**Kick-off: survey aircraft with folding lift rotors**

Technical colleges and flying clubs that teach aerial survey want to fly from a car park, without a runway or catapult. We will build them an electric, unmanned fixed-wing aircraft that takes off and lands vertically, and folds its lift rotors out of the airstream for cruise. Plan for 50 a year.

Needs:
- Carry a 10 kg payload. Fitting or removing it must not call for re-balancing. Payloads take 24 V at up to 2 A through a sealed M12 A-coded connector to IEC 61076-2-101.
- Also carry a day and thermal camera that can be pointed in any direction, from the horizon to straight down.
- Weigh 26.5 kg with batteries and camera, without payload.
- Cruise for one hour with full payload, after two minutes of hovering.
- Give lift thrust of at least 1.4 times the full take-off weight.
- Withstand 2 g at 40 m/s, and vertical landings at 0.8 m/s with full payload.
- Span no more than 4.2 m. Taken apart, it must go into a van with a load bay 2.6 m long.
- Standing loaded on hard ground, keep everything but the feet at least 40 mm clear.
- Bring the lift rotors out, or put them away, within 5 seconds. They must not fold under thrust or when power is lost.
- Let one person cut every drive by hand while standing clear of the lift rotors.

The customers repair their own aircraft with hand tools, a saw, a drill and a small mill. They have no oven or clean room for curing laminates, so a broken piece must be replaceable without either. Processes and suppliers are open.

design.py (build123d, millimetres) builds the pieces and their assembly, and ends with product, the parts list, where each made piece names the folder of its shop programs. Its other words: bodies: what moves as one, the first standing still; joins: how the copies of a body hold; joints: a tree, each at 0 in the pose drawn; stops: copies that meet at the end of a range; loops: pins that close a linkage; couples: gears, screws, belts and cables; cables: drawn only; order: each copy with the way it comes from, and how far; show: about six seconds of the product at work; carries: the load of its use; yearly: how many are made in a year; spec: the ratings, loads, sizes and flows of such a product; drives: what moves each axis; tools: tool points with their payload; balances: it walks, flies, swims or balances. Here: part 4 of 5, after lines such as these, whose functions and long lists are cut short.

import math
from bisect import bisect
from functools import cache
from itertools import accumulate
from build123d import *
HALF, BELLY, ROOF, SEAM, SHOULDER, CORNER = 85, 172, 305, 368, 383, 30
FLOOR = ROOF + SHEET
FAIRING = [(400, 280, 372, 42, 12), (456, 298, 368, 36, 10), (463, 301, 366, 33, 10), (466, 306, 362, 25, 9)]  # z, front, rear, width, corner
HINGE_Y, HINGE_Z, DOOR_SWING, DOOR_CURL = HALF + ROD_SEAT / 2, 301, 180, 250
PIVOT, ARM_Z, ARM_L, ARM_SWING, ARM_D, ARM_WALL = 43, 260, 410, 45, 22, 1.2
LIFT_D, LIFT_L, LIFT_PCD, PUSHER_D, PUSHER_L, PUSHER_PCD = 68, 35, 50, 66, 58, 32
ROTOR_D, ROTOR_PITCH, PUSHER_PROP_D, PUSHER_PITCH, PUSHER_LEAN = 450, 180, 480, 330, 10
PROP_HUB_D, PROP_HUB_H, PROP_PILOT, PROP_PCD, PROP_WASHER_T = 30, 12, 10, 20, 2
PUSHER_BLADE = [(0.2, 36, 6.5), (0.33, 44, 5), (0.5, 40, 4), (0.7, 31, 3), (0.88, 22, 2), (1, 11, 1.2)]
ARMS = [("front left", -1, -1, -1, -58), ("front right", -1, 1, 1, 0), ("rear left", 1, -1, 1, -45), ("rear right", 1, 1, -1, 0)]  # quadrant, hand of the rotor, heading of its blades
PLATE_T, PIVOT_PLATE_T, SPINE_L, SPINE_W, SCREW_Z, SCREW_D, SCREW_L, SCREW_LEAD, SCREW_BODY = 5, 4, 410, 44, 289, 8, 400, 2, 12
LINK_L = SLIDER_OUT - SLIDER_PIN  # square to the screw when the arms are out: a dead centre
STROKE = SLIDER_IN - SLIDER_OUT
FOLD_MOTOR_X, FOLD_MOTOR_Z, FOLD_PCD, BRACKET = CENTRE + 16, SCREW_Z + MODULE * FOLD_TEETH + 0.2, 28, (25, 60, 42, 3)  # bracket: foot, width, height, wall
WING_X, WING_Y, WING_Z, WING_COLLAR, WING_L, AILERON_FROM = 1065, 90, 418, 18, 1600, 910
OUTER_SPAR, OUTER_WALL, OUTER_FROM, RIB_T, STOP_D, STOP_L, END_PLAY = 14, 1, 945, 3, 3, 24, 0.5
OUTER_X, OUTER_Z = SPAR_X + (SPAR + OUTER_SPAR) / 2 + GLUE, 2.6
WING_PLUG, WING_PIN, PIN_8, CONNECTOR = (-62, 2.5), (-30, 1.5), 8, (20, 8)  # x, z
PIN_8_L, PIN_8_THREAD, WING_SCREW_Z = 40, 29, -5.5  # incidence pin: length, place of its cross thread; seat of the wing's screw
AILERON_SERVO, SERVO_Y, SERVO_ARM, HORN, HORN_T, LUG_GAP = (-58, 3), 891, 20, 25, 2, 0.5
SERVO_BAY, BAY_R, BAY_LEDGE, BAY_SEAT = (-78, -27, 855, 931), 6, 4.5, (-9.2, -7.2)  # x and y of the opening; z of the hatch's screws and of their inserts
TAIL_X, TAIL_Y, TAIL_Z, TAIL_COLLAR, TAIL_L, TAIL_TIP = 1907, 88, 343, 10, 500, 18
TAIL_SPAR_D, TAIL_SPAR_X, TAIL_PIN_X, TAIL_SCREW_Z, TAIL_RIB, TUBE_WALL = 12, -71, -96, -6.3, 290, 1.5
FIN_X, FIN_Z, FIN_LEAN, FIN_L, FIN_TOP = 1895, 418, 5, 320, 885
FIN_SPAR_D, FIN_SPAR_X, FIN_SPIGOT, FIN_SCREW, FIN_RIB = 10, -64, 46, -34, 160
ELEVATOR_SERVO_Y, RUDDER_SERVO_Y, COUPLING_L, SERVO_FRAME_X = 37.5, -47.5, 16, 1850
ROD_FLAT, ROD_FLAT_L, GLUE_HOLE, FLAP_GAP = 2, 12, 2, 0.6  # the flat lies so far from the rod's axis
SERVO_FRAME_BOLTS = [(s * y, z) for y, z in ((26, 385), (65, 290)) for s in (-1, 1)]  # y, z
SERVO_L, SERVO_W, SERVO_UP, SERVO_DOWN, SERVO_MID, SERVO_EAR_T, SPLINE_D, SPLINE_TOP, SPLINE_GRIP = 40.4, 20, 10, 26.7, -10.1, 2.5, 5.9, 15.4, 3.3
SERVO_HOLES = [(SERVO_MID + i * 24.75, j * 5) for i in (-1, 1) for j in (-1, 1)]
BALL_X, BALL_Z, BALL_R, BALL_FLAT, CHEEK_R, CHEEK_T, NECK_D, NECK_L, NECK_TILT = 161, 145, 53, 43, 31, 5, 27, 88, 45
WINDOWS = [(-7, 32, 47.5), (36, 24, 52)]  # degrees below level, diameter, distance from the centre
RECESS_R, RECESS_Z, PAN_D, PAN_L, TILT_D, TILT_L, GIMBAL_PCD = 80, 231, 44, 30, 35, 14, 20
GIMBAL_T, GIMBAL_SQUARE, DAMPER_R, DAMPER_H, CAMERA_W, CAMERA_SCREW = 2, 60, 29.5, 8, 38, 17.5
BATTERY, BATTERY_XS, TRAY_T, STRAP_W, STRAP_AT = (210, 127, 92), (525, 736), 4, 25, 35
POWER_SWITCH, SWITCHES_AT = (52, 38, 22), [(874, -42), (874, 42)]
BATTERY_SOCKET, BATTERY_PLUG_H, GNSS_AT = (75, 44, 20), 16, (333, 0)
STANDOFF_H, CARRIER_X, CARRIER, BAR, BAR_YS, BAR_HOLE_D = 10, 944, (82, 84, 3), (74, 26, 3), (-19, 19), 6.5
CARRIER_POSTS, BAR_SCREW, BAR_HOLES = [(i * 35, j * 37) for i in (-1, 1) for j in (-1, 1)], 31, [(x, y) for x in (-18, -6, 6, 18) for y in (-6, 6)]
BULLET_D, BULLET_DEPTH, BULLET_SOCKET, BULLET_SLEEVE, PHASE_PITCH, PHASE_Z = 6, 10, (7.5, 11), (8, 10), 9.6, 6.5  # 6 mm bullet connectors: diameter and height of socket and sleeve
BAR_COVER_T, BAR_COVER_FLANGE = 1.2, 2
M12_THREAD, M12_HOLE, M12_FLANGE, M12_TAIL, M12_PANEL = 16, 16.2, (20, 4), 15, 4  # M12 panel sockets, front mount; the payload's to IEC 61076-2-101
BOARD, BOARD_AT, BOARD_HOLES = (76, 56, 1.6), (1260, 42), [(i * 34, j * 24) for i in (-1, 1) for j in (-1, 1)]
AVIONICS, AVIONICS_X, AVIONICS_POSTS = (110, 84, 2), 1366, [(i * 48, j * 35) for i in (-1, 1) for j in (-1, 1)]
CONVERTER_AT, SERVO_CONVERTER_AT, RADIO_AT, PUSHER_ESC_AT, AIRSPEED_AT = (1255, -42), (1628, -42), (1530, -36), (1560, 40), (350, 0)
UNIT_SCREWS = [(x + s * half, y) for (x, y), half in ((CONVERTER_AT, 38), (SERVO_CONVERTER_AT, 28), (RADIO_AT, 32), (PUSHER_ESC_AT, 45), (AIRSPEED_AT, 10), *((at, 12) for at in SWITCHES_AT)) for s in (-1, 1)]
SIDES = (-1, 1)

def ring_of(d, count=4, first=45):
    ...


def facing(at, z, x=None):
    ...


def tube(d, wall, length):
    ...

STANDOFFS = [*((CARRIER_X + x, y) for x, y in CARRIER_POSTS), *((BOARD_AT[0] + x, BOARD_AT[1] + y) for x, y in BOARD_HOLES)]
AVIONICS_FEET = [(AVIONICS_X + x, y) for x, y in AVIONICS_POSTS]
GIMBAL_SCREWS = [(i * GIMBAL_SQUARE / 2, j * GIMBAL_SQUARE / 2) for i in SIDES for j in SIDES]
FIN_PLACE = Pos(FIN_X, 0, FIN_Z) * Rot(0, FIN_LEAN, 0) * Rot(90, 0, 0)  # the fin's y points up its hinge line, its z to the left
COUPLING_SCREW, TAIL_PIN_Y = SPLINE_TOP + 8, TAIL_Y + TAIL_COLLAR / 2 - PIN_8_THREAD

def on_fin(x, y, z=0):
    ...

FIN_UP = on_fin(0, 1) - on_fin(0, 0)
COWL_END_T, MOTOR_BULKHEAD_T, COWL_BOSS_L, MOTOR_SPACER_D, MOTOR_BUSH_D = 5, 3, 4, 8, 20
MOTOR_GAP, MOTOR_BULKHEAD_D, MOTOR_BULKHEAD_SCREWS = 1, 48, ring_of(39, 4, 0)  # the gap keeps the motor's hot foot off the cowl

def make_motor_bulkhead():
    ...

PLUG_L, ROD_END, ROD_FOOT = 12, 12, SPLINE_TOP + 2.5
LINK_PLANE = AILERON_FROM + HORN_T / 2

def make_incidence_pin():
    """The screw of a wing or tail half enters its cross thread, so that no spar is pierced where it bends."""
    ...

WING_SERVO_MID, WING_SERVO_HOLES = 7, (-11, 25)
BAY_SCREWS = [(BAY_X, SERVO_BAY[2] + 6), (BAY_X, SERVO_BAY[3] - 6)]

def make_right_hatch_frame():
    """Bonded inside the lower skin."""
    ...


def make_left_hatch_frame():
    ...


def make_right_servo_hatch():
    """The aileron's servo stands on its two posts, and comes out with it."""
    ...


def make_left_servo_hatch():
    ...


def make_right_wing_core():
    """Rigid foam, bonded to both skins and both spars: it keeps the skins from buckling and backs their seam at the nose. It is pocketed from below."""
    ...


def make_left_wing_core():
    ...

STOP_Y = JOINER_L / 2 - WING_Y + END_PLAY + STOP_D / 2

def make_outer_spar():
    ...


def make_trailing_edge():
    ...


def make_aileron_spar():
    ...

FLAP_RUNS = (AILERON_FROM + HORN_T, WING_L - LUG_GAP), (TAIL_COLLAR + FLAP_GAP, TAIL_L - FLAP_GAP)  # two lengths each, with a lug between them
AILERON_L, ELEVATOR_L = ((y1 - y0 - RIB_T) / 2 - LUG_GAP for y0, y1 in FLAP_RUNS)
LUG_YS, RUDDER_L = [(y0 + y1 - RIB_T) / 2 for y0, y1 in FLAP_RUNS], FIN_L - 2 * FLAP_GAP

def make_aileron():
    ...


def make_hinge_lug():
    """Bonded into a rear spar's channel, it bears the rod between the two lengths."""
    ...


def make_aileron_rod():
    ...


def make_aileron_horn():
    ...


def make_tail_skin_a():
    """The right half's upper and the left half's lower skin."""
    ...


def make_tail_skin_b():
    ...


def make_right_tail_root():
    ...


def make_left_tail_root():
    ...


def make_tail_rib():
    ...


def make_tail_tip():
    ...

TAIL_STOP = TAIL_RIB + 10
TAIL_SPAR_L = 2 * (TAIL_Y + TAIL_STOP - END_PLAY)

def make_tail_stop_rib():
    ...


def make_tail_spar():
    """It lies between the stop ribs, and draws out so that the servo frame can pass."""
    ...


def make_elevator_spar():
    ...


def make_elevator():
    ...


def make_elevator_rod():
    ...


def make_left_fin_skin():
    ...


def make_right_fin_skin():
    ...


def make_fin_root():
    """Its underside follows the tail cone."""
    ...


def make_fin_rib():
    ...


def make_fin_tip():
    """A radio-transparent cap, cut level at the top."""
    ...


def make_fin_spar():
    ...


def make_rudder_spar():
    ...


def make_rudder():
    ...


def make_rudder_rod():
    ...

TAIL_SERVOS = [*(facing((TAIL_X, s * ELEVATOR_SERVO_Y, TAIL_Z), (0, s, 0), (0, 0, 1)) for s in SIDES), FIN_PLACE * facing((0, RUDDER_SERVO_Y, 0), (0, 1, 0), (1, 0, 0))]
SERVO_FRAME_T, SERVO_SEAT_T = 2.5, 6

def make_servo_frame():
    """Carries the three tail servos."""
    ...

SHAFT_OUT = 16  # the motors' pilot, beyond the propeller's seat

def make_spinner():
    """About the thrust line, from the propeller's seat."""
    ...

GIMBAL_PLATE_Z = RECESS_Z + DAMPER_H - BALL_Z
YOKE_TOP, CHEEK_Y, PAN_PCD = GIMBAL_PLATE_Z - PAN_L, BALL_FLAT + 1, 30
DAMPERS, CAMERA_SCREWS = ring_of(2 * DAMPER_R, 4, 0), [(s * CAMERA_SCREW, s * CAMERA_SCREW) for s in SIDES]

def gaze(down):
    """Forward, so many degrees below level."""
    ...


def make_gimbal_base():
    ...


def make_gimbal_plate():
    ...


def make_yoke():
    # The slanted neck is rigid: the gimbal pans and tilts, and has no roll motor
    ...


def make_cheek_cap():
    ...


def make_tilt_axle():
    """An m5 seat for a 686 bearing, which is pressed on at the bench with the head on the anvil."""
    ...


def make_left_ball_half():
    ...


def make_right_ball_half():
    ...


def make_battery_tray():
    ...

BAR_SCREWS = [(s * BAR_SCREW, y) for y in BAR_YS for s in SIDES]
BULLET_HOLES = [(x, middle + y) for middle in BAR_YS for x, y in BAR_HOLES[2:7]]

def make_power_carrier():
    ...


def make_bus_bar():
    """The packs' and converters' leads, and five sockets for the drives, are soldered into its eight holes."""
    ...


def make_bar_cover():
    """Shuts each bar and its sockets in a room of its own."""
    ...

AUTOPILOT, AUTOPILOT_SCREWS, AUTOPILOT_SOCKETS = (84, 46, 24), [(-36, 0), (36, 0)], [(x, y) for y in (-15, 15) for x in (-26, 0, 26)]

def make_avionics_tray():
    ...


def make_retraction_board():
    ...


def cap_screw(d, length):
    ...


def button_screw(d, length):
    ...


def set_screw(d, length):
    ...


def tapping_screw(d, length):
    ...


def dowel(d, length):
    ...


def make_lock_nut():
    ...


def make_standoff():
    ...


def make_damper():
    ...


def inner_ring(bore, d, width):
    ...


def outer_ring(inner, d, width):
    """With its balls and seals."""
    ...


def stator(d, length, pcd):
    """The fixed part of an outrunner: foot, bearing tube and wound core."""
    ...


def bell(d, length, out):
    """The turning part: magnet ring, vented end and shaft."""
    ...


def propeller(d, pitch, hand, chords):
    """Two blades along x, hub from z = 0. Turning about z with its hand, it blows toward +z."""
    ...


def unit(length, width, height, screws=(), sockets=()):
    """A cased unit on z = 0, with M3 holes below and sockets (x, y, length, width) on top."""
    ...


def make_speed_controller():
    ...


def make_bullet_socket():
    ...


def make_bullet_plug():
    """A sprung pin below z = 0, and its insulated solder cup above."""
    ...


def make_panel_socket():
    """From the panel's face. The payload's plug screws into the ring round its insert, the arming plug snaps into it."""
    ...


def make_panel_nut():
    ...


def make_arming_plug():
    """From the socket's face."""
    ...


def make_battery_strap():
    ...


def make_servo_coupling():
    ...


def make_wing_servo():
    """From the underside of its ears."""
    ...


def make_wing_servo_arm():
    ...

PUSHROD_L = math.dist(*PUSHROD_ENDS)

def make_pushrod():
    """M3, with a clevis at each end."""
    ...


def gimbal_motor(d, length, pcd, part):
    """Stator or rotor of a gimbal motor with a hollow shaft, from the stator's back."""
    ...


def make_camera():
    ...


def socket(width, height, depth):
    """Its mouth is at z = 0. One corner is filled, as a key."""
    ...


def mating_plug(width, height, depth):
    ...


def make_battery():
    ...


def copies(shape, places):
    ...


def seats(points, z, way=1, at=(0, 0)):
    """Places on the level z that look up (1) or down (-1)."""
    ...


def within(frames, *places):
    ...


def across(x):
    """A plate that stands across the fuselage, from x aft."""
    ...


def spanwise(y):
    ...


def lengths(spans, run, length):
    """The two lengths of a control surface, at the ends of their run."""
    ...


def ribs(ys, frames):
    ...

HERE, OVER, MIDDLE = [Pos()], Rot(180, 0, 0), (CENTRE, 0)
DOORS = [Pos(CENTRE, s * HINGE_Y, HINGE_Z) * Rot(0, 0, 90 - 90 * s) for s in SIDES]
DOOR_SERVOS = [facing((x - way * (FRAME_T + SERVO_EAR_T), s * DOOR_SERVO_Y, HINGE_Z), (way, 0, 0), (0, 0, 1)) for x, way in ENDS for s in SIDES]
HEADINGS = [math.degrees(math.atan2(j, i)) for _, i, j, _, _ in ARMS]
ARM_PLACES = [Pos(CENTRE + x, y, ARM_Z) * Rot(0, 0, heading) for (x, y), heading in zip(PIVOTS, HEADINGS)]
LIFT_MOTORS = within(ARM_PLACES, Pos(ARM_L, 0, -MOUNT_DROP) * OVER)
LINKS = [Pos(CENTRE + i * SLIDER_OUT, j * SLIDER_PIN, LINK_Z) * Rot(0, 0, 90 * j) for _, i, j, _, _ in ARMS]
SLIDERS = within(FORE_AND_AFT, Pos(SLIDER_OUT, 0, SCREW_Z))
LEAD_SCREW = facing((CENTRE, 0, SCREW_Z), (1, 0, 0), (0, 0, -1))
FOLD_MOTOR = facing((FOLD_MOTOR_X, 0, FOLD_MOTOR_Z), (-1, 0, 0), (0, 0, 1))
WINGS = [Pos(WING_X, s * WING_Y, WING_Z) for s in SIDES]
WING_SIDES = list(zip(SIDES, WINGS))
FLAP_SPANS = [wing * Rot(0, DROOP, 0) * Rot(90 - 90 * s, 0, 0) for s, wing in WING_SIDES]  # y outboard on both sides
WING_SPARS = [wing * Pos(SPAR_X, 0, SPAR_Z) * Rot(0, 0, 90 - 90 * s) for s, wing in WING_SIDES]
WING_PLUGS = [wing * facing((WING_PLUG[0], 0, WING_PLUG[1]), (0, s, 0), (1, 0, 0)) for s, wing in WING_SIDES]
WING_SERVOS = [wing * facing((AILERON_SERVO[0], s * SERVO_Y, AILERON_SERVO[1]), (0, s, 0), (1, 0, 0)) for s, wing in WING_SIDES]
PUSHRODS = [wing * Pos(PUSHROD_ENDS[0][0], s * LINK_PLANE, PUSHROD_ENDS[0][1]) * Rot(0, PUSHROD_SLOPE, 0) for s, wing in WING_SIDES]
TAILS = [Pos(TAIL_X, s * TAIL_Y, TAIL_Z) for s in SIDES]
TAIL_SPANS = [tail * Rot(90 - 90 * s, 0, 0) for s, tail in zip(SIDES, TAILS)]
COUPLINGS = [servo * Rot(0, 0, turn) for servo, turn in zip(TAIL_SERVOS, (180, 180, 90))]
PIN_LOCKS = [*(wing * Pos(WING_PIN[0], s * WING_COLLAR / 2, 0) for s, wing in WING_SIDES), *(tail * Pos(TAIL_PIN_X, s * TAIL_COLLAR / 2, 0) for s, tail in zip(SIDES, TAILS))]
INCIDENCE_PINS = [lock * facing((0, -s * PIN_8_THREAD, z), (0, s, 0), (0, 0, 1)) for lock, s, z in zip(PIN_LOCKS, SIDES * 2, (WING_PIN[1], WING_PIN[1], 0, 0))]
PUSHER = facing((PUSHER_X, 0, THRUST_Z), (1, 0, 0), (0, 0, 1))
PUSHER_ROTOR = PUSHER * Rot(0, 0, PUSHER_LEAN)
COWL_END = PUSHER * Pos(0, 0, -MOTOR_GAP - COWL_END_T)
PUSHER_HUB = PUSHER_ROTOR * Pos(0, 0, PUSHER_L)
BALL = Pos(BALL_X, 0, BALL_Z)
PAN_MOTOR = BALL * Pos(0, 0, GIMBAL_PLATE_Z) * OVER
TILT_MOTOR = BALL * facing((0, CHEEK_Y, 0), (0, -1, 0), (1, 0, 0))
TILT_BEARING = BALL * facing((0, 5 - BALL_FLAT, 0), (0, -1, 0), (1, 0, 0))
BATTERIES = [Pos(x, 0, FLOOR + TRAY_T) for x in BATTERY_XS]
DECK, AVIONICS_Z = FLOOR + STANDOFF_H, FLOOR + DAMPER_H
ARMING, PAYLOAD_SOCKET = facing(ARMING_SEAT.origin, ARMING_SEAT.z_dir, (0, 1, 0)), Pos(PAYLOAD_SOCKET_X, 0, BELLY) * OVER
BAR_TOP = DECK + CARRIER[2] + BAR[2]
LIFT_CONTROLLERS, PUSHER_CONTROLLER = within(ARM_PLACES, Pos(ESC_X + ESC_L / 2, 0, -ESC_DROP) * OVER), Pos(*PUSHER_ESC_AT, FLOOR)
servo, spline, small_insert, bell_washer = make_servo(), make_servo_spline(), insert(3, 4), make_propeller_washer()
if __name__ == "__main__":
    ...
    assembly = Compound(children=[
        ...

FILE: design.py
        *copies(make_outer_spar(), [wing * Pos(OUTER_X, 0, OUTER_Z) * Rot(0, 0, 90 - 90 * s) for s, wing in WING_SIDES]),  # Outer spar
        *copies(dowel(STOP_D, STOP_L), within(WING_SPARS, across(-STOP_L / 2) * Pos(STOP_Y, 0, 0))),  # Joiner stop
        *copies(make_left_wing_core(), WINGS[:1]),  # Left wing core
        *copies(make_right_wing_core(), WINGS[1:]),  # Right wing core
        *copies(make_trailing_edge(), FLAP_SPANS),  # Trailing edge
        *copies(make_aileron_spar(), FLAP_SPANS),  # Aileron spar
        *copies(make_aileron(), lengths(FLAP_SPANS, FLAP_RUNS[0], AILERON_L)),  # Aileron
        *copies(make_hinge_lug(), [place for y, spans in zip(LUG_YS, (FLAP_SPANS, TAIL_SPANS)) for place in ribs([y], [(1, span) for span in spans])]),  # Hinge lug
        *copies(make_aileron_rod(), within(FLAP_SPANS, spanwise(AILERON_FROM - 25))),  # Aileron rod
        *copies(make_aileron_horn(), [wing * Pos(0, s * LINK_PLANE + HORN_T / 2, 0) * Plane.XZ.location for s, wing in WING_SIDES]),  # Aileron horn
        *copies(make_left_hatch_frame(), WINGS[:1]),  # Left hatch frame

        *copies(make_right_hatch_frame(), WINGS[1:]),  # Right hatch frame
        *copies(small_insert, [wing * Pos(x, s * y, BAY_SEAT[1]) * OVER for s, wing in WING_SIDES for x, y in BAY_SCREWS]),  # Wing insert
        *copies(make_left_servo_hatch(), WINGS[:1]),  # Left servo hatch
        *copies(make_right_servo_hatch(), WINGS[1:]),  # Right servo hatch
        *copies(button_screw(3, 6), [wing * Pos(x, s * y, BAY_SEAT[0]) * OVER for s, wing in WING_SIDES for x, y in BAY_SCREWS]),  # Servo hatch screw
        *copies(make_wing_servo(), WING_SERVOS),  # Wing servo
        *copies(make_wing_servo_arm(), [place * Rot(0, 0, 90 - 90 * s) for s, place in zip(SIDES, WING_SERVOS)]),  # Wing servo arm
        *copies(tapping_screw(2.2, 9.5), within(WING_SERVOS, *(Pos(x, 0, 2) for x in WING_SERVO_HOLES))),  # Wing servo screw
        *copies(make_pushrod(), PUSHRODS),  # Pushrod
        *copies(dowel(2, 8), within(PUSHRODS, spanwise(-4), Pos(PUSHROD_L, 0, 0) * spanwise(-4))),  # Clevis pin
        *copies(button_screw(4, 10), within(PIN_LOCKS[:2], Pos(0, 0, WING_SCREW_Z) * OVER)),  # Wing screw
        *copies(make_incidence_pin(), INCIDENCE_PINS),  # Incidence pin
        *copies(socket(*CONNECTOR, 18), WING_PLUGS),  # Wing socket
        *copies(mating_plug(*CONNECTOR, 16), WING_PLUGS),  # Wing plug

        *copies(make_tail_spar(), [Pos(TAIL_X + TAIL_SPAR_X, 0, TAIL_Z) * spanwise(-TAIL_SPAR_L / 2)]),  # Tail spar
        *copies(make_tail_skin_a(), TAIL_SPANS),  # Tail skin A
        *copies(make_tail_skin_b(), TAIL_SPANS),  # Tail skin B
        *copies(make_left_tail_root(), TAILS[:1]),  # Left tail root
        *copies(make_right_tail_root(), TAILS[1:]),  # Right tail root
        *copies(make_tail_rib(), ribs([TAIL_RIB], zip(SIDES, TAILS))),  # Tail rib
        *copies(make_tail_stop_rib(), ribs([TAIL_STOP], zip(SIDES, TAILS))),  # Tail stop rib
        *copies(make_tail_tip(), TAIL_SPANS),  # Tail tip
        *copies(make_elevator_spar(), TAIL_SPANS),  # Elevator spar
        *copies(make_elevator(), lengths(TAIL_SPANS, FLAP_RUNS[1], ELEVATOR_L)),  # Elevator
        *copies(make_elevator_rod(), within(COUPLINGS[:2], Pos(0, 0, ROD_FOOT))),  # Elevator rod
        *copies(button_screw(4, 10), within(PIN_LOCKS[2:], Pos(0, 0, TAIL_SCREW_Z) * OVER)),  # Tail screw
        *copies(button_screw(3, 12), [facing(on_fin(FIN_SPAR_X, FIN_SCREW, -7), (0, 1, 0))]),  # Fin screw
        *copies(make_left_fin_skin(), [FIN_PLACE]),  # Left fin skin
        *copies(make_right_fin_skin(), [FIN_PLACE]),  # Right fin skin
        *copies(make_fin_root(), [FIN_PLACE]),  # Fin root
        *copies(make_fin_rib(), ribs([FIN_RIB], [(1, FIN_PLACE)])),  # Fin rib
        *copies(make_fin_tip(), [FIN_PLACE]),  # Fin tip
        *copies(make_fin_spar(), [FIN_PLACE * facing((FIN_SPAR_X, -FIN_SPIGOT, 0), (0, 1, 0), (0, 0, -1))]),  # Fin spar
        *copies(make_rudder_spar(), [FIN_PLACE]),  # Rudder spar
        *copies(make_rudder(), [FIN_PLACE * Pos(0, FLAP_GAP, 0)]),  # Rudder
        *copies(make_rudder_rod(), within(COUPLINGS[2:], Pos(0, 0, ROD_FOOT))),  # Rudder rod
        *copies(make_servo_frame(), HERE),  # Servo frame
        *copies(small_insert, [facing((SERVO_FRAME_X, y, z), (-1, 0, 0)) for y, z in SERVO_FRAME_BOLTS]),  # Servo frame insert
        *copies(cap_screw(3, 6), [facing((SERVO_FRAME_X - SERVO_FRAME_T, y, z), (-1, 0, 0)) for y, z in SERVO_FRAME_BOLTS]),  # Servo frame screw
        *copies(servo, TAIL_SERVOS),  # Tail servo
        *copies(spline, COUPLINGS),  # Tail servo spline
        *copies(tapping_screw(2.9, 9.5), within(TAIL_SERVOS, *seats(SERVO_HOLES, SERVO_EAR_T))),  # Tail servo screw
        *copies(make_servo_coupling(), COUPLINGS),  # Servo coupling
        *copies(set_screw(3, 4), within(COUPLINGS, across(ROD_FLAT + 4) * Pos(0, COUPLING_SCREW, 0))),  # Coupling set screw with thread lock
        *copies(make_motor_bulkhead(), [COWL_END * Pos(0, 0, -MOTOR_BULKHEAD_T)]),  # Motor bulkhead
        *copies(small_insert, within([COWL_END], *seats(MOTOR_BULKHEAD_SCREWS, 0, -1))),  # Motor bulkhead insert
        *copies(cap_screw(3, 6), within([COWL_END], *seats(MOTOR_BULKHEAD_SCREWS, -MOTOR_BULKHEAD_T, -1))),  # Motor bulkhead screw
        *copies(tube(MOTOR_SPACER_D, 1.9, COWL_END_T + MOTOR_GAP), within([COWL_END], *seats(ring_of(PUSHER_PCD), 0))),  # Motor spacer
        *copies(stator(PUSHER_D, PUSHER_L - 10, PUSHER_PCD), [PUSHER]),  # Pusher stator
        *copies(cap_screw(4, 14), within([COWL_END], *seats(ring_of(PUSHER_PCD), -MOTOR_BULKHEAD_T, -1))),  # Pusher motor screw with thread lock
        *copies(bell(PUSHER_D, PUSHER_L, SHAFT_OUT), [PUSHER_ROTOR]),  # Pusher bell
        *copies(propeller(PUSHER_PROP_D, PUSHER_PITCH, 1, PUSHER_BLADE), [PUSHER_HUB]),  # Pusher propeller
        *copies(cap_screw(3, 20), within([PUSHER_HUB], *seats(ring_of(PROP_PCD), PROP_HUB_H + PROP_WASHER_T))),  # Pusher screw with thread lock
        *copies(make_spinner(), [PUSHER_HUB]),  # Spinner
        *copies(cap_screw(4, 12), [PUSHER_HUB * Pos(0, 0, SHAFT_OUT + 4)]),  # Spinner screw with thread lock

        *copies(make_gimbal_base(), [Pos(BALL_X, 0, RECESS_Z - GIMBAL_T)]),  # Gimbal base
        *copies(small_insert, seats(GIMBAL_SCREWS, RECESS_Z, -1, (BALL_X, 0))),  # Gimbal insert
        *copies(button_screw(3, 6), seats(GIMBAL_SCREWS, RECESS_Z - GIMBAL_T, -1, (BALL_X, 0))),  # Gimbal screw
        *copies(make_damper(), seats(DAMPERS, RECESS_Z, at=(BALL_X, 0)) + seats(AVIONICS_FEET, FLOOR)),  # Damper
        *copies(button_screw(3, 5), seats(DAMPERS, RECESS_Z - GIMBAL_T, -1, (BALL_X, 0)) + seats(DAMPERS, RECESS_Z + DAMPER_H + GIMBAL_T, at=(BALL_X, 0)) + seats(AVIONICS_FEET, AVIONICS_Z + AVIONICS[2])),  # Damper screw
        *copies(make_gimbal_plate(), [BALL * Pos(0, 0, GIMBAL_PLATE_Z)]),  # Gimbal plate
        *copies(gimbal_motor(PAN_D, PAN_L, PAN_PCD, "stator"), [PAN_MOTOR]),  # Pan stator
        *copies(gimbal_motor(PAN_D, PAN_L, PAN_PCD, "rotor"), [PAN_MOTOR * Rot(0, 0, 60)]),  # Pan rotor
        *copies(button_screw(3, 6), within([PAN_MOTOR], *seats(ring_of(PAN_PCD, 3, 0), -GIMBAL_T, -1))),  # Pan stator screw
        *copies(make_yoke(), [BALL]),  # Yoke
        *copies(button_screw(3, 8), within([PAN_MOTOR], *seats(ring_of(PAN_PCD, 3, 60), PAN_L + 4))),  # Yoke screw
        *copies(gimbal_motor(TILT_D, TILT_L, GIMBAL_PCD, "stator"), [TILT_MOTOR]),  # Tilt stator
        *copies(gimbal_motor(TILT_D, TILT_L, GIMBAL_PCD, "rotor"), [TILT_MOTOR]),  # Tilt rotor
        *copies(button_screw(3, 8), within([TILT_MOTOR], *seats(ring_of(GIMBAL_PCD, 3, 0), -CHEEK_T, -1))),  # Tilt stator screw
        *copies(button_screw(3, 6), within([TILT_MOTOR], *seats(ring_of(GIMBAL_PCD, 3, 0), TILT_L + 2))),  # Tilt rotor screw
        *copies(make_tilt_axle(), [TILT_BEARING]),  # Tilt axle
        *copies(inner_ring(6, 8.2, 5), [TILT_BEARING]),  # Tilt bearing inner
        *copies(outer_ring(8.2, 13, 5), [TILT_BEARING]),  # Tilt bearing outer
        *copies(make_cheek_cap(), [BALL * facing((0, s * (CHEEK_Y + CHEEK_T), 0), (0, s, 0), -gaze(NECK_TILT)) for s in SIDES]),  # Cheek cap
        *copies(make_left_ball_half(), [BALL]),  # Left ball half
        *copies(make_right_ball_half(), [BALL]),  # Right ball half
        *copies(make_camera(), [BALL]),  # Camera
        *copies(cap_screw(3, 6), [BALL * facing((x, s * (CAMERA_W / 2 + 2), z), (0, s, 0)) for s in SIDES for x, z in CAMERA_SCREWS]),  # Camera screw
        *copies(tube(WINDOWS[0][1], 0, 2), [BALL * facing(gaze(WINDOWS[0][0]) * WINDOWS[0][2], gaze(WINDOWS[0][0]))]),  # Day window
        *copies(tube(WINDOWS[1][1], 0, 2), [BALL * facing(gaze(WINDOWS[1][0]) * WINDOWS[1][2], gaze(WINDOWS[1][0]))]),  # Thermal window

        *copies(make_battery_tray(), [Pos(BATTERY_XS[0], 0, FLOOR), Pos(BATTERY_XS[1], 0, FLOOR) * Rot(0, 0, 180)]),  # Battery tray
        *copies(make_battery(), BATTERIES),  # Battery
        *copies(make_battery_strap(), within(BATTERIES, *(Pos(s * STRAP_AT, 0, 0) * Rot(0, 0, 90) for s in SIDES))),  # Battery strap
        *copies(mating_plug(*BATTERY_SOCKET[1:], BATTERY_PLUG_H), within(BATTERIES, Pos(BATTERY_SOCKET[0], 0, BATTERY[2]))),  # Battery plug
        *copies(make_panel_socket(), [ARMING]),  # Arming socket
        *copies(make_panel_nut(), [ARMING * Pos(0, 0, -M12_PANEL - 3)]),  # Arming socket nut
        *copies(make_arming_plug(), [ARMING * Pos(0, 0, M12_FLANGE[1])]),  # Arming plug
        *copies(make_standoff(), seats(STANDOFFS, FLOOR)),  # Standoff
        *copies(button_screw(3, 4), seats(STANDOFFS + AVIONICS_FEET + UNIT_SCREWS, ROOF, -1)),  # Floor screw
        *copies(make_power_carrier(), [Pos(CARRIER_X, 0, DECK)]),  # Power carrier
        *copies(make_bar_cover(), [Pos(CARRIER_X, 0, DECK + CARRIER[2])]),  # Bar cover
        *copies(button_screw(3, 10), seats(CARRIER_POSTS, DECK + CARRIER[2] + BAR_COVER_FLANGE, at=(CARRIER_X, 0))),  # Carrier screw
        *copies(make_bus_bar(), [Pos(CARRIER_X, y, DECK + CARRIER[2]) for y in BAR_YS]),  # Bus bar
        *copies(cap_screw(3, 10), seats(BAR_SCREWS, BAR_TOP, at=(CARRIER_X, 0))),  # Bar screw
        *copies(make_lock_nut(), seats(BAR_SCREWS, DECK, -1, (CARRIER_X, 0))),  # Bar nut
        *copies(make_bullet_socket(), seats(BULLET_HOLES, BAR_TOP, at=(CARRIER_X, 0))),  # Bar socket
        *copies(make_bullet_plug(), seats(BULLET_HOLES, BAR_TOP + BULLET_SOCKET[1], at=(CARRIER_X, 0))),  # Bar plug
        *copies(unit(*POWER_SWITCH, (-12, 12)), seats(SWITCHES_AT, FLOOR)),  # Power switch
        *copies(make_retraction_board(), [Pos(*BOARD_AT, DECK)]),  # Retraction board
        *copies(button_screw(3, 6), seats(BOARD_HOLES, DECK + BOARD[2], at=BOARD_AT)),  # Board screw
        *copies(make_avionics_tray(), [Pos(AVIONICS_X, 0, AVIONICS_Z)]),  # Avionics tray
        *copies(unit(*AUTOPILOT, (-36, 36), [(x, y, 17, 5) for x, y in AUTOPILOT_SOCKETS]), [Pos(AVIONICS_X, 0, AVIONICS_Z + AVIONICS[2])]),  # Autopilot
        *copies(button_screw(3, 6), seats(AUTOPILOT_SCREWS, AVIONICS_Z, -1, (AVIONICS_X, 0))),  # Autopilot screw
        *copies(unit(90, 50, 22, (-38, 38), [(x, 0, 8, 30) for x in (-30, 30)]), [Pos(*CONVERTER_AT, FLOOR)]),  # Converter
        *copies(unit(70, 40, 18, (-28, 28), [(x, 0, 8, 28) for x in (-20, 20)]), [Pos(*SERVO_CONVERTER_AT, FLOOR)]),  # Servo converter
        *copies(unit(80, 50, 20, (-32, 32), [(-25, 0, 6, 24)]), [Pos(*RADIO_AT, FLOOR)]),  # Radio
        *copies(make_speed_controller(), [PUSHER_CONTROLLER]),  # Pusher controller
        *copies(unit(30, 20, 12, (-10, 10), [(0, 0, 5, 10)]), [Pos(*AIRSPEED_AT, FLOOR)]),  # Airspeed sensor
        *copies(unit(44, 26, 9), [Pos(*GNSS_AT, FAIRING[2][0]) * OVER]),  # Satellite receiver
    ])


# ---- Product

GREY, BLUE, TEAL, DARK, BLACK = "#d2d2d4 paint", "#2a5caa paint", "#21998f paint", "#2c2c2e paint", "black anodised"
ALUMINIUM, SHEET_METAL, EXTRUSION, STRONG = "aluminium 6061-T6", "aluminium 5052-H32", "aluminium 6063-T6", "aluminium 7075-T6"
MADE = [  # material, finish, pieces
    (SHEET_METAL, GREY, "Tub, Door, Keel, Centre box, Box hatch"),
    (STRONG, GREY, "Box lid"),
    ("alloy steel 42CrMo4", GREY, "Left leg, Right leg"),
    (SHEET_METAL, DARK, "Keel rib, Gimbal base, Gimbal plate"),
    (EXTRUSION, "aluminium", "Left longeron, Right longeron, End fitting, Motor bracket"),
    (EXTRUSION, BLACK, "Keel bracket"),
    (STRONG, "aluminium", "Main spar, Outer spar, Joiner socket, Tail spar, Incidence pin, Leg beam, Door rod"),
    (ALUMINIUM, "aluminium", "End frame, Portal frame, Aileron rod, Elevator rod, Rudder rod, Fin spar, Aileron horn, Motor bulkhead, Bearing spacer, Thrust ring, Bearing block, Screw gear, Nut shim"),
    (ALUMINIUM, BLACK, "Post, Post foot, Motor mount, Index hub, Propeller washer, Link, Slider, Pivot plate, Centre plate, Tilt axle"),
    (STRONG, BLACK, "Arm root, Arm tube, Wing joiner"),
    ("stainless steel 303", "stainless steel", "Pivot pin"),
    ("brass C360", "brass", "Door gear"),
    ("acetal (POM)", "white plastic", "Motor gear"),
    ("acetal (POM)", "black plastic", "Hinge eye"),
    ("plywood", "birch", "Frame, Battery tray, Tail rib, Tail stop rib, Fin rib"),
    ("foam", "white plastic", "Left wing core, Right wing core"),
    ("plywood", DARK, "Bulkhead"),
    ("PA12", GREY, "Nose, Tail cone, Cowl, Antenna fairing, Saddle, Box end, Left root rib, Right root rib, Left tail root, Right tail root, Yoke, Cheek cap, Left ball half, Right ball half"),
    ("PA12", BLUE, "Fin root, Tail tip, Left servo hatch, Right servo hatch"),
    ("PA12", TEAL, "Left winglet, Right winglet, Fin tip"),
    ("PA12", DARK, "Spinner"),
    ("PA12", "black plastic", "Controller seat"),
    ("PA12", "white plastic", "Servo frame, Left hatch frame, Right hatch frame, Cover clip, Bar cover"),
    ("PC", GREY, "Front cover, Rear cover"),
    ("PC", BLUE, "Left upper skin, Left lower skin, Right upper skin, Right lower skin, Tail skin A, Tail skin B, Left fin skin, Right fin skin"),
    ("ABS", "#d2d2d4 plastic", "Trailing edge, Aileron spar, Aileron, Elevator spar, Rudder spar"),
    ("ABS", "#2a5caa plastic", "Elevator, Rudder"),
    ("phenolic laminate", "brown plastic", "Power carrier, Avionics tray, Hinge lug"),
    ("copper", "tin", "Bus bar"),
    ("FR4", "green plastic", "Retraction board"),
]
# Every other screw in metal takes thread lock too, but not the covers', where it would crack the polycarbonate
STANDARD = {
    "ISO7380 M3x4": "Floor screw", "ISO7380 M3x5": "Cover screw, Hatch screw with thread lock, Mount screw with thread lock, Damper screw",
    "ISO7380 M3x6": "Pinion screw with thread lock, Servo hatch screw, Gimbal screw, Pan stator screw, Tilt rotor screw, Board screw, Autopilot screw, Crown screw",
    "ISO7380 M3x8": "Eye screw, Yoke screw, Tilt stator screw, Portal foot screw",
    "ISO7380 M4x5": "Plate screw with thread lock", "ISO7380 M4x10": "Saddle screw with thread lock, Wing screw, Tail screw", "ISO7380 M4x12": "Block screw, Belly bolt",
    "ISO7380 M5x12": "Leg screw", "ISO7380 M5x16": "Post screw", "ISO7380 M6x12": "Pivot screw with thread lock",
    "ISO4762 M3x6": "Servo frame screw, Camera screw, Motor bulkhead screw", "ISO4762 M3x8": "Cowl screw, Gearmotor screw", "ISO4762 M3x10": "Nut screw",
    "ISO4762 M3x20": "Pusher screw with thread lock", "ISO4762 M3x25": "Rotor screw with thread lock", "ISO4762 M4x8": "Lift motor screw with thread lock, Bracket screw with thread lock",
    "ISO4762 M4x12": "Spinner screw with thread lock", "ISO4762 M4x14": "Pusher motor screw with thread lock", "ISO4762 M4x20": "End bolt",
    "ISO4026 M3x4": "Door set screw with thread lock, Coupling set screw with thread lock", "ISO4026 M4x4": "Screw gear set screw with thread lock", "ISO4026 M3x8": "Motor gear set screw",
    "ISO7380 M3x10": "Carrier screw", "ISO7380 M3x12": "Door servo screw, Fin screw, Portal head screw", "ISO10511 M3": "Door servo nut",
    "TAPPING 2.9x9.5": "Tail servo screw", "TAPPING 2.2x9.5": "Wing servo screw",
    "INSERT M4x6": "End insert, Saddle insert", "INSERT M3x4": "Cowl insert, Servo frame insert, Gimbal insert, Wing insert, Crown insert, Motor bulkhead insert",
    "CLINCH M3": "Hatch nut", "RIVET 3x2.2": "Lid rivet", "RIVET 3x3.8": "Fitting rivet",
    "ISO2338 2x8": "Clevis pin", "ISO2338 4x12": "Stop pin", "ISO2338 3x24": "Joiner stop", "MAGNET 4x2": "Index magnet, Slider magnet",
    "BEARING 6001": "Arm bearing inner, Arm bearing outer", "BEARING 6800": "Screw bearing inner, Screw bearing outer", "BEARING 686": "Tilt bearing inner, Tilt bearing outer",
}
PITCHES = {3: 0.5, 4: 0.7, 5: 0.8, 6: 1, 12: 1, 16: 1.5}


def threads(d, starts, way, length, male=False):
    return [{"male": male, "d": d, "pitch": PITCHES[d], "from": list(at), "to": list(Vector(at) + Vector(way) * length)} for at in starts]


def tapped(d, points, z, depth):
    """Tapped holes from the level z, upward for a positive depth."""
    return threads(d, [(x, y, z) for x, y in points], (0, 0, 1), depth)


def bought(name, material, finish, grams, threaded=()):
    return {"bought": name, "material": material, "finish": finish, "grams": grams, **({"threads": threaded} if threaded else {})}


def outrunner(part, name, length, pcd, grams):
    shaft = tapped(3, ring_of(PROP_PCD), length, -7.5) + tapped(4, [(0, 0)], length + SHAFT_OUT, -10)
    return {f"{part} stator": bought(name, "steel and copper", DARK, grams[0], tapped(4, ring_of(pcd), 0, 6)), f"{part} bell": bought(name, "steel and aluminium", DARK, grams[1], shaft)}


def gimbal_drive(part, name, length, pcd, grams):
    return {f"{part} stator": bought(name, "steel and copper", GREY, grams[0], tapped(3, ring_of(pcd, 3, 0), 0, 4.5)),
            f"{part} rotor": bought(name, "steel and aluminium", GREY, grams[1], tapped(3, ring_of(pcd, 3, 0), length, -4.5))}


def boxed(name, grams, half):
    return bought(name, "aluminium case", BLACK, grams, tapped(3, [(-half, 0), (half, 0)], 0, 6))


def connector(part, name, screwed=True):
    shell = threads(M12_THREAD, [(0, 0, 0)], (0, 0, -1), M12_TAIL, True) + tapped(12, [(0, 0)], M12_FLANGE[1], -9) * screwed
    return {f"{part} socket": bought(name, "brass, nickel plated", "nickel", 21, shell), f"{part} socket nut": bought(name, "brass, nickel plated", "nickel", 2.8, tapped(M12_THREAD, [(0, 0)], 0, 3))}


SERVO, WING_SERVO = "hobby servo standard 65 g, digital, 270 deg, 3.2 N m", "thin wing servo 30 x 10, digital, steel gears, 8 V, 1.2 N m"
SERVOS = {"Door": f"{SERVO}, with position feedback", "Tail": SERVO}
BULLET_PLUG = bought("bullet plug 6 mm, 140 A, with insulating sleeve", "brass, gold plated", "black plastic", 2.8)
GEARMOTOR, LEAD_SET = "planetary gear motor 36 mm, 24 V, 1100 rpm, 0.2 N m, encoder", "lead screw Tr8x2, left and right hand, 400 long, with two bearing journals and two flanged bronze nuts"
SHOULDER_SCREW = bought("shoulder screw 4 x 6, M3, 12.9", "alloy steel", "blackened steel", 1.7, threads(3, [(0, 0, -1.5)], (0, 0, -1), 5.5, True))
UNITS = {
    **outrunner("Lift", "brushless outrunner motor 68 x 35, 260 rpm/V, 51.8 V, 80 A, 115 A peak, with Hall parking sensor", LIFT_L, LIFT_PCD, (330, 220)),
    **outrunner("Pusher", "brushless outrunner motor 66 x 58, 170 rpm/V, 51.8 V, 55 A, 2.2 N m continuous at 7,800 rpm", PUSHER_L, PUSHER_PCD, (420, 290)),
    **gimbal_drive("Pan", "gimbal motor 44 x 30, 24 V, 0.2 N m, with encoder, driver and slip ring", PAN_L, PAN_PCD, (75, 45)),
    **gimbal_drive("Tilt", "gimbal motor 35 x 14, 24 V, 0.1 N m, hollow shaft, with encoder and driver", TILT_L, GIMBAL_PCD, (30, 20)),
    **{f"{part} servo": bought(name, "pa6, glass-filled", "black plastic", 63.8) for part, name in SERVOS.items()},
    **{f"{part} servo spline": bought(name, "brass", "brass", 1.2, tapped(3, [(0, 0)], SPLINE_TOP, -4.8)) for part, name in SERVOS.items()},
    "Wing servo": bought(WING_SERVO, "aluminium case", BLACK, 27), "Wing servo arm": bought(WING_SERVO, "aluminium", "aluminium", 3),
    "Gearmotor": bought(GEARMOTOR, "steel and zinc", "steel", 350, tapped(3, ring_of(FOLD_PCD), 0, -7)), "Gearmotor shaft": bought(GEARMOTOR, "steel C45", "steel", 11),
    "Lead screw": bought(LEAD_SET, "stainless steel 304", "stainless steel", 212), "Lead nut": bought(LEAD_SET, "bronze", "bronze", 9),
    "Left-hand rotor": bought("carbon propeller 18 x 7, clockwise", "carbon laminate", DARK, 54),
    "Right-hand rotor": bought("carbon propeller 18 x 7, counter-clockwise", "carbon laminate", DARK, 54),
    "Pusher propeller": bought("carbon pusher propeller 19 x 13", "carbon laminate", DARK, 58),
    "Lift controller": boxed("brushless speed controller 14S, 120 A, CAN, with rotor parking", 115, 45),
    "Pusher controller": boxed("brushless speed controller 14S, 60 A, CAN", 105, 45),
    "Crank screw with thread lock": SHOULDER_SCREW, "Slider screw with thread lock": SHOULDER_SCREW,
    "Link bush": bought("flanged plain bush 4 x 5.5 x 4, flange 9.5, plastic", "tribo polymer", "grey plastic", 0.12),
    "Pivot washer": bought("large or penny washer ISO7093 M6, 18 x 1.6, zinc steel", "steel", "zinc steel", 2.8),
    "Standoff": bought("hexagon standoff M3 x 10, female-female, 5.5 across flats, brass", "brass", "brass", 1.76, tapped(3, [(0, 0)], 0, 5) + tapped(3, [(0, 0)], STANDOFF_H, -5)),
    "Damper": bought("rubber buffer 8 x 8, M3 female-female", "rubber", "black rubber", 1.3, tapped(3, [(0, 0)], 0, 3.6) + tapped(3, [(0, 0)], DAMPER_H, -3.6)),
    "Motor spacer": bought("stainless round spacer M4 x 6, plain, outside 8", "stainless steel 304", "stainless steel", 1.7),
    "Sealing washer": bought("sealing washer 3.2 x 6 x 1, EPDM", "EPDM rubber", "grey rubber", 0.03),
    "Arm grommet": bought("cable grommet for a 13 mm hole, 7 long, EPDM", "EPDM rubber", "black rubber", 0.3),
    "Tube grommet": bought("cable grommet for a 13 mm hole, EPDM", "EPDM rubber", "black rubber", 0.2), "Floor grommet": bought("cable grommet for a 20 mm hole, EPDM", "EPDM rubber", "black rubber", 0.3),
    "Payload grommet": bought("cable grommet for an 8 mm hole, EPDM", "EPDM rubber", "black rubber", 0.1),
    "Vented screw": bought("vented button head screw M5x16", "stainless steel 304", "stainless steel", 2.8, threads(5, [(0, 0, 0)], (0, 0, -1), 16, True)),
    "Antenna": bought("whip antenna 1.4 GHz, 14 x 119, M5 stud", "plastic and brass", GREY, 22, threads(5, [(0, 0, 0)], (0, 0, 1), 17, True)),
    "Pitot tube": bought("pitot-static tube 6 x 92", "aluminium", GREY, 6),
    "Servo pinion": bought("servo pinion, module 1, 18 teeth, 25-tooth spline", "brass", "brass", 11),
    "Servo coupling": bought("servo shaft coupling, 25-tooth spline to 5 mm D shaft", "aluminium", "aluminium", 4, threads(3, [(6, 0, COUPLING_SCREW)], (-1, 0, 0), 4)),
    "Pushrod": bought("M3 pushrod with two clevises", "steel", "zinc steel", 7),
    "Cable tie": {**bought("cable tie 4.8 x 200, nylon, 220 N", "PA6", "black plastic", 1.2), "flexible": True},
    "Battery strap": {**bought("hook-and-loop battery strap 25 x 500", "nylon webbing", "black fabric", 12), "flexible": True},
    "Limit switch": bought("Hall limit switch 6 x 3, 5 V, with lead", "plastic", "black plastic", 0.2),
    "Camera": bought("day and thermal camera module with inertial sensor, 24 V, 6 W", "aluminium case", BLACK, 160,
                     [t for s in SIDES for t in threads(3, [(x, s * CAMERA_W / 2, z) for x, z in CAMERA_SCREWS], (0, -s, 0), 6)]),
    "Day window": bought("optical glass window 32 x 2", "glass", "clear", 4), "Thermal window": bought("germanium window 24 x 2", "glass", "#55585c plastic", 4.8),
    "Battery": bought("lithium-ion pack 14S, 51.8 V, 22 Ah, 220 A, 270 A peak, with protection board, fuse and thermistor", "lithium cells", "#30343a plastic", 4400),
    "Battery plug": bought("anti-spark power plug, 2 poles, 250 A", "PA6 and brass", "yellow plastic", 34),
    **connector("Arming", "M12 push-pull panel socket with nut, A-coded, 4 poles, 4 A, sealed", False), **connector("Payload", "M12 panel socket with nut, A-coded, 8 poles, 30 V, 2 A, sealed"),
    "Arming plug": bought("arming plug M12 A, push-pull, 4 pins, bridged, 4 A, with a 160 mm pull strap on its sleeve", "PA6 and brass", "red plastic", 12),
    "Bar socket": bought("bullet socket 6 mm, 140 A, for soldering", "brass, gold plated", "gold", 2.4), "Bar plug": BULLET_PLUG, "Phase plug": BULLET_PLUG,
    "Bar screw": bought("nylon cap screw M3x10", "PA6", "white plastic", 0.15, threads(3, [(0, 0, 0)], (0, 0, -1), 10, True)),
    "Bar nut": bought("nylon self-locking nut M3", "PA6", "white plastic", 0.08, tapped(3, [(0, 0)], 0, 4)),
    "Wing socket": bought("wing socket, 3 poles, 5 A", "PA6 and brass", "black plastic", 3), "Wing plug": bought("wing plug, 3 poles, 5 A", "PA6 and brass", "black plastic", 3),
    "Power switch": boxed("solid-state power switch 60 V, 300 A, with precharge, short-circuit trip, current sensor, 5 V 3 A and a fused side output", 110, 12),
    "Converter": boxed("DC converter 60 V to 24 V 4 A and 8 V 20 A, CAN, with four servo ports, each fused", 150, 38),
    "Servo converter": boxed("DC converter 60 V to 8 V 20 A, CAN, with five servo ports, each fused", 85, 28),
    "Radio": boxed("data and video radio 1.4 GHz, 12 to 60 V, 10 W", 110, 32),
    "Autopilot": boxed("autopilot with gyros, accelerometers and barometer, 5 V, 3 W", 95, 36),
    "Airspeed sensor": boxed("airspeed sensor, 5 V, CAN", 12, 10),
    "Satellite receiver": bought("satellite receiver with antenna and compass, 5 V, CAN", "plastic case", "black plastic", 22),
}


def of(names, *numbers):
    """The copies of these pieces that bear these numbers; the first copy, if none is given."""
    return [f"{name}-{n}" for name in names.split(", ") for n in numbers or (1,)]


def lot(names, count, k=0):
    """The k-th lot of so many copies of each piece."""
    return of(names, *range(k * count + 1, (k + 1) * count + 1))


def joined(kind, ones, others):
    """Joins the copies pair by pair, or several in turn to one."""
    return [[one, others[n * len(others) // len(ones)], kind] for n, one in enumerate(ones)]


def way_of(place, x=0, y=0, z=1):
    return list((place * Pos(x, y, z)).position - place.position)


def hinge(name, on, place, span=None, **more):
    """A joint about the z axis of a place, which moves the body of the same name."""
    return {"name": name, "type": "hinge", "on": on, "moves": name, "at": list(place.position), "axis": way_of(place), **({"range": list(span)} if span else {}), **more}


def drive(joint, by, rated, peak, speed):
    return {"joint": joint, "by": by, "rated": rated, "peak": peak, "speed": speed}


def put(what, way=(0, 0, 1), travel=200):
    return {"put": what, "from": list(way), "travel": travel}


def steered(what, *moves):
    return {"put": what, "path": [list(move) for move in moves]}


def group(name, *steps):
    return {"group": name, "steps": list(steps)}


def first(what):
    return {"put": what}


UP, DOWN, AHEAD, AFT, LEFT, RIGHT = (0, 0, 1), (0, 0, -1), (-1, 0, 0), (1, 0, 0), (0, -1, 0), (0, 1, 0)
HANDS, QUADRANTS = ("left", "right"), [arm[0] for arm in ARMS]
ROTORS = ["Left-hand rotor-1", "Right-hand rotor-1", "Right-hand rotor-2", "Left-hand rotor-2"]
PARKED = {f"{name} rotor": hand * ((blades - heading + 90) % 180 - 90) for (name, _, _, hand, blades), heading in zip(ARMS, HEADINGS)}  # blades along the arms
PINIONS = [f"{end} {hand} door servo" for end in ("front", "rear") for hand in HANDS]

BODIES = {
    "frame": of("Tub"),
    **{f"{end} slider": of("Slider, Slider magnet, Nut shim, Lead nut", k + 1) + lot("Nut screw, Slider screw with thread lock", 2, k) for k, end in enumerate(("front", "rear"))},
    "lead screw": of("Lead screw, Screw gear, Screw gear set screw with thread lock") + lot("Screw bearing inner", 2),
    "fold motor": of("Gearmotor shaft, Motor gear, Motor gear set screw"),
    **{f"{name} arm": of("Arm root, Arm grommet, Arm tube, Tube grommet, Motor mount, Mount screw with thread lock, Controller seat, Lift controller, Lift stator, Crank screw with thread lock", k + 1)
       + lot("Arm bearing outer, Cable tie", 2, k) + lot("Phase plug", 3, k) + lot("Lift motor screw with thread lock", 4, k) for k, name in enumerate(QUADRANTS)},
    **{f"{name} link": of("Link", k + 1) + lot("Link bush", 2, k) for k, name in enumerate(QUADRANTS)},
    **{f"{name} rotor": [ROTORS[k], *of("Lift bell, Index hub, Propeller washer", k + 1), *lot("Index magnet", 2, k), *lot("Rotor screw with thread lock", 4, k)] for k, name in enumerate(QUADRANTS)},
    **{f"{hand} door": of("Door, Door rod", k + 1) + lot("Door gear, Door set screw with thread lock", 2, k) for k, hand in enumerate(HANDS)},
    **{name: of("Door servo spline, Servo pinion, Pinion screw with thread lock", k + 1) for k, name in enumerate(PINIONS)},
    **{f"{hand} aileron": of("Aileron rod, Aileron horn", k + 1) + lot("Aileron", 2, k) for k, hand in enumerate(HANDS)},
    **{f"{hand} servo arm": of("Wing servo arm", k + 1) for k, hand in enumerate(HANDS)},
    **{f"{hand} pushrod": of("Pushrod", k + 1) + lot("Clevis pin", 2, k) for k, hand in enumerate(HANDS)},
    **{f"{hand} elevator": of("Elevator rod, Servo coupling, Coupling set screw with thread lock, Tail servo spline", k + 1) + lot("Elevator", 2, k) for k, hand in enumerate(HANDS)},
    "rudder": of("Rudder, Rudder rod") + of("Servo coupling, Coupling set screw with thread lock, Tail servo spline", 3),
    "pusher": of("Pusher bell, Pusher propeller, Spinner, Spinner screw with thread lock") + of("Propeller washer", 5) + lot("Pusher screw with thread lock", 4),
    "pan": of("Pan rotor, Yoke, Tilt stator, Tilt axle, Tilt bearing inner") + lot("Yoke screw, Tilt stator screw", 3) + lot("Cheek cap", 2),
    "tilt": of("Tilt rotor, Left ball half, Right ball half, Camera, Day window, Thermal window, Tilt bearing outer") + lot("Tilt rotor screw", 3) + lot("Camera screw", 4),
}

# Under "press", the inserts are melted in and hold by their knurl, and the plugs, grommets and splined couplings are pushed on by hand
JOINS = [
    *joined("glue", of("Left longeron, Right longeron") + lot("Frame", 4) + lot("End frame, Battery tray", 2) + lot("End fitting", 4), of("Tub")),
    *joined("press", lot("End insert", 12), of("Nose, Tail cone")), *joined("press", lot("Cowl insert", 4), of("Tail cone")), *joined("press", lot("Saddle insert", 4), of("Saddle")),
    *joined("press", lot("Servo frame insert", 4), of("Tail cone")), *joined("press", lot("Gimbal insert", 4), of("Nose")),
    *joined("glue", of("Pitot tube, Satellite receiver"), of("Nose, Antenna fairing")),
    *joined("press", of("Crown insert"), of("Antenna fairing")), *joined("press", lot("Motor bulkhead insert", 4), of("Cowl")), *joined("glue", lot("Cover clip", 4), of("Front cover")),
    *joined("glue", of("Joiner socket") + lot("Wing socket", 2), of("Saddle")), *joined("glue", lot("Incidence pin", 4), of("Saddle, Tail cone")),
    *joined("press", lot("Battery plug", 2), lot("Battery", 2)), *joined("solder", lot("Bar socket", 10), lot("Bus bar", 2)), *joined("press", lot("Bar plug", 10), lot("Bar socket", 10)),
    *joined("press", lot("Phase plug", 15), lot("Lift controller", 4) + of("Pusher controller")), *joined("press", lot("Payload grommet", 2), of("Tub, Box lid")),
    *joined("tie", lot("Battery strap", 4), lot("Battery", 2)), *joined("press", of("Arming plug"), of("Arming socket")),
    *joined("glue", lot("Keel rib", 6), lot("Keel", 2)), *joined("glue", lot("Keel bracket", 2), lot("Keel", 2)), *joined("glue", lot("Door rod", 2), lot("Door", 2)),

    *joined("glue", lot("Box end, Portal frame", 2), of("Centre box")), *joined("glue", of("Pivot plate"), of("Box lid")), *joined("press", lot("Hatch nut", 4), of("Centre box")),
    *joined("press", lot("Stop pin", 2), of("Centre plate")), *joined("glue", lot("Limit switch", 4), of("Centre plate")),
    *joined("press", lot("Arm bearing outer", 8), lot("Arm root", 4)), *joined("press", lot("Arm bearing inner", 8), lot("Pivot pin", 4)),
    *joined("glue", lot("Arm root, Motor mount, Controller seat", 4), lot("Arm tube", 4) * 3),
    *joined("tie", lot("Cable tie", 8), lot("Lift controller", 4)), *joined("tie", lot("Cable tie", 8), lot("Arm tube", 4)),
    *joined("glue", lot("Index magnet", 8), lot("Index hub", 4)), *joined("glue", lot("Slider magnet", 2), lot("Slider", 2)),
    *joined("press", lot("Link bush", 8), lot("Link", 4)), *joined("press", lot("Arm grommet, Tube grommet", 4), lot("Arm root, Arm tube", 4)), *joined("press", lot("Floor grommet", 4), of("Tub")),
    *joined("press", lot("Screw bearing outer", 2), lot("Bearing block", 2)), *joined("press", lot("Screw bearing inner", 2), of("Lead screw")),
    *joined("press", lot("Servo coupling", 3), lot("Tail servo spline", 3)), *joined("press", lot("Clevis pin", 4), lot("Pushrod", 2)),
    *joined("glue", of("Fin root, Fin rib, Fin tip, Rudder spar") * 2, of("Left fin skin, Right fin skin")), *joined("glue", of("Left fin skin"), of("Right fin skin")),
    *joined("glue", of("Fin root, Fin rib, Fin tip"), of("Fin spar")), *joined("glue", of("Rudder"), of("Rudder rod")),
    *joined("glue", lot("Hinge lug", 4), lot("Aileron spar, Elevator spar", 2)),
    *joined("glue", lot("Cheek cap", 2) + of("Tilt axle"), of("Yoke")), *joined("glue", of("Day window, Thermal window"), of("Right ball half")),
    *joined("glue", of("Tilt bearing outer"), of("Left ball half")), *joined("press", of("Tilt bearing inner"), of("Tilt axle")),
]
for k, hand in enumerate(("Left", "Right")):
    wing_frame = of(f"{hand} root rib, {hand} winglet, {hand} wing core") + of("Trailing edge, Aileron spar", k + 1)
    tail_frame = of(f"{hand} tail root") + of("Tail rib, Tail stop rib, Tail tip, Elevator spar", k + 1)
    JOINS += [*joined("glue", wing_frame * 2, of(f"{hand} upper skin, {hand} lower skin")), *joined("glue", tail_frame * 2, of("Tail skin A, Tail skin B", k + 1)),
              *joined("glue", of(f"{hand} upper skin") + of("Tail skin A", k + 1), of(f"{hand} lower skin") + of("Tail skin B", k + 1)),
              *joined("glue", of(f"{hand} root rib, {hand} wing core") + of("Joiner stop, Outer spar", k + 1), of("Main spar", k + 1)),
              *joined("glue", of(f"{hand} wing core, {hand} winglet"), of("Outer spar", k + 1)), *joined("glue", of("Wing plug", k + 1), of(f"{hand} root rib")),
              *joined("glue", of(f"{hand} hatch frame"), of(f"{hand} lower skin")), *joined("press", lot("Wing insert", 2, k), of(f"{hand} hatch frame")),
              *joined("glue", of("Aileron horn", k + 1), of("Aileron", 2 * k + 1)),
              *joined("glue", lot("Aileron", 2, k) + of("Aileron horn", k + 1), of("Aileron rod", k + 1)), *joined("glue", lot("Elevator", 2, k), of("Elevator rod", k + 1))]

JOINTS = [
    {"name": "fold", "type": "slide", "on": "frame", "moves": "front slider", "at": list(SLIDERS[0].position), "axis": list(AHEAD), "range": [0, STROKE], "after": PARKED},
    {"name": "rear slider", "type": "slide", "on": "frame", "moves": "rear slider", "at": list(SLIDERS[1].position), "axis": list(AFT), "range": [0, STROKE]},
    hinge("lead screw", "frame", LEAD_SCREW), hinge("fold motor", "frame", FOLD_MOTOR),
    *(hinge(f"{name} arm", "frame", place * Rot(90 + 90 * i * j, 0, 0), (0, ARM_SWING)) for (name, i, j, _, _), place in zip(ARMS, ARM_PLACES)),
    *(hinge(f"{name} link", f"{name} arm", place * Pos(LINK_L, 0, 0)) for name, place in zip(QUADRANTS, LINKS)),
    *(hinge(f"{name} rotor", f"{name} arm", place * Rot(90 - 90 * hand, 0, 0)) for (name, _, _, hand, _), place in zip(ARMS, LIFT_MOTORS)),
    *(hinge(f"{hand} door", "frame", door * facing((0, 0, 0), AHEAD), (0, DOOR_SWING), after={**PARKED, "fold": STROKE}) for hand, door in zip(HANDS, DOORS)),
    *(hinge(name, "frame", place) for name, place in zip(PINIONS, DOOR_SERVOS)),
    *(hinge(f"{hand} aileron", "frame", wing * spanwise(s * (AILERON_FROM + WING_L) / 2), (-20, 20)) for hand, (s, wing) in zip(HANDS, WING_SIDES)),
    *(hinge(f"{hand} servo arm", "frame", place) for hand, place in zip(HANDS, WING_SERVOS)),
    *(hinge(f"{hand} pushrod", f"{hand} servo arm", place * spanwise(0)) for hand, place in zip(HANDS, PUSHRODS)),
    *(hinge(f"{hand} elevator", "frame", tail * spanwise(s * TAIL_L / 2), (-25, 25)) for hand, s, tail in zip(HANDS, SIDES, TAILS)),
    hinge("rudder", "frame", FIN_PLACE * spanwise(FIN_L / 2), (-25, 25)), hinge("pusher", "frame", PUSHER),
    hinge("pan", "frame", BALL), hinge("tilt", "pan", BALL * spanwise(0), (-110, 36)),
]
LOOPS = [
    *({"between": [f"{name} link", f"{name.split()[0]} slider"], "at": list(place.position), "axis": list(UP)} for name, place in zip(QUADRANTS, LINKS)),
    *({"between": [f"{hand} pushrod", f"{hand} aileron"], "at": list((place * Pos(PUSHROD_L, 0, 0)).position), "axis": list(RIGHT)} for hand, place in zip(HANDS, PUSHRODS)),
]
COUPLES = [
    {"follows": "lead screw", "drive": "fold", "ratio": 360 / SCREW_LEAD, "between": ["Lead screw-1", "Lead nut-1"], "unit": True},
    {"follows": "rear slider", "drive": "lead screw", "ratio": SCREW_LEAD / 360, "between": ["Lead nut-2", "Lead screw-1"], "unit": True},
    {"follows": "fold motor", "drive": "lead screw", "ratio": 1, "between": ["Motor gear-1", "Screw gear-1"]},
    *({"follows": name, "drive": f"{HANDS[k % 2]} door", "ratio": ratio, "between": [f"Servo pinion-{k + 1}", f"Door gear-{gear_number}"]}
      for k, (name, gear_number, ratio) in enumerate(zip(PINIONS, (1, 3, 2, 4), (-1, 1, 1, -1)))),
]
STOPS = [{"joint": joint, "at": at, "between": [f"Slider-{n}", f"{stop}-{n}"]} for n, joint in enumerate(("fold", "rear slider"), 1) for at, stop in ((0, "Bearing block"), (STROKE, "Stop pin"))]
DRIVES = [
    drive("fold", of("Gearmotor, Gearmotor shaft"), 200, 400, 36),  # the motor turns the screw; its thrust is shared by both sliders
    *(drive(f"{name} rotor", of("Lift stator, Lift bell", k + 1), 2.9, 4.2, 64800) for k, name in enumerate(QUADRANTS)),
    *(drive(f"{hand} door", of("Door servo, Door servo spline", k + 1), 2, 6, 300) for k, hand in enumerate(HANDS)),  # rated for both servos of a door, of which this names the front one
    *(drive(f"{hand} aileron", of("Wing servo, Wing servo arm", k + 1), 0.5, 1.5, 400) for k, hand in enumerate(HANDS)),
    *(drive(name, of("Tail servo, Tail servo spline", k + 1), 1, 3.2, 400) for k, name in enumerate(("left elevator", "right elevator", "rudder"))),
    drive("pusher", of("Pusher stator, Pusher bell"), 2.2, 3, 46800),
    drive("pan", of("Pan stator, Pan rotor"), 0.1, 0.2, 100), drive("tilt", of("Tilt stator, Tilt rotor"), 0.06, 0.1, 100),
]


# The cables are laid as their units go in, and the hinge rods are bonded once they are home
def arm_steps(k):
    out = way_of(ARM_PLACES[k], 1, 0, 0)
    rings = [of("Arm bearing outer, Arm bearing inner", 2 * k + n) for n in (1, 2)]
    return group(f"arm {k + 1}", first(of("Arm root", k + 1)), put(of("Arm grommet", k + 1)), put(rings[0]), put(of("Bearing spacer", k + 1)), put(rings[1]), put(of("Pivot pin", k + 1)),
                 put(of("Arm tube", k + 1), out), put(of("Motor mount", k + 1), out), put(of("Mount screw with thread lock", k + 1)),
                 put(of("Tube grommet, Controller seat", k + 1), DOWN),
                 group(f"controller {k + 1}", first(of("Lift controller", k + 1)), put(lot("Phase plug", 3, k), out)), put([f"@controller {k + 1}"], DOWN), {"put": lot("Cable tie", 2, k), "in_place": "tied"},
                 put(of("Lift stator, Lift bell", k + 1), DOWN), put(lot("Lift motor screw with thread lock", 4, k)),
                 group(f"link {k + 1}", first(of("Link", k + 1)), put(lot("Link bush", 2, k), DOWN)), put([f"@link {k + 1}"]), put(of("Crank screw with thread lock", k + 1)))


def rotor_steps(k):
    return [group(f"hub {k + 1}", first(of("Index hub", k + 1)), put(lot("Index magnet", 2, k))), put([f"@hub {k + 1}"], DOWN), put([ROTORS[k]], DOWN),
            put(of("Propeller washer", k + 1), DOWN), put(lot("Rotor screw with thread lock", 4, k), DOWN)]


def slider_steps(k, out):
    return [put(of("Screw bearing outer, Screw bearing inner", k + 1), out, 300), put(of("Bearing block", k + 1), out, 300),
            group(f"slider {k + 1}", first(of("Slider", k + 1)), put(of("Slider magnet", k + 1)), put(of("Nut shim", k + 1), out), put(of("Lead nut", k + 1), out), put(lot("Nut screw", 2, k), out)),
            put([f"@slider {k + 1}"], out, 300)]


def bulkhead_steps(k, inward):
    outward = [-v for v in inward]
    return group(f"bulkhead {k + 1}", first(of("Bulkhead", k + 1)), *(put(of("Door servo, Door servo spline", 2 * k + n), outward) for n in (1, 2)),
                 put(lot("Door servo screw", 8, k), outward), put(lot("Door servo nut", 8, k), inward), put(lot("Servo pinion", 2, k), inward), put(lot("Pinion screw with thread lock", 2, k), inward))


def wing_steps(k, hand, s):
    out, back, chord = (0, s, 0), (0, -s, 0), way_of(FLAP_SPANS[k], 1, 0, 0)
    return group(f"{hand} wing", first(of("Main spar", k + 1)), put(of("Joiner stop, Outer spar", k + 1), AFT), put(of(f"{hand} root rib"), back), put(of("Wing plug", k + 1), back), put(of(f"{hand} wing core")),
                 group(f"{hand} lower", first(of(f"{hand} lower skin")), put(of(f"{hand} hatch frame")), put(lot("Wing insert", 2, k), DOWN)),
                 put([f"@{hand} lower"], DOWN), put(of("Trailing edge", k + 1)), put(of("Aileron spar", k + 1)), put(of(f"{hand} upper skin")),
                 put(of("Hinge lug", k + 1), chord), put(lot("Aileron", 2, k), chord), put(of("Aileron horn", k + 1), chord), put(of("Aileron rod", k + 1), out, 800), put(of(f"{hand} winglet"), out),
                 group(f"{hand} servo", first(of(f"{hand} servo hatch")), put(of("Wing servo, Wing servo arm", k + 1)), put(lot("Wing servo screw", 2, k), out)),
                 put([f"@{hand} servo"], DOWN), put(lot("Servo hatch screw", 2, k), DOWN), put(of("Pushrod", k + 1), DOWN), put(lot("Clevis pin", 2, k), out, 20))


def tail_steps(k, hand, s):
    out, (low, top) = (0, s, 0), of("Tail skin A, Tail skin B", k + 1)[::-s]
    return group(f"{hand} tail", first([low]), put(of(f"{hand} tail root")), put(of("Tail rib, Tail stop rib", k + 1)), put(of("Elevator spar", k + 1)), put([top]),
                 put(of("Hinge lug", k + 3), AFT), put(lot("Elevator", 2, k), AFT), put(of("Elevator rod", k + 1), out, 700), put(of("Tail tip", k + 1), out))


FIN_WAY, FIN_CHORD = list(FIN_UP), way_of(FIN_PLACE, 1, 0, 0)
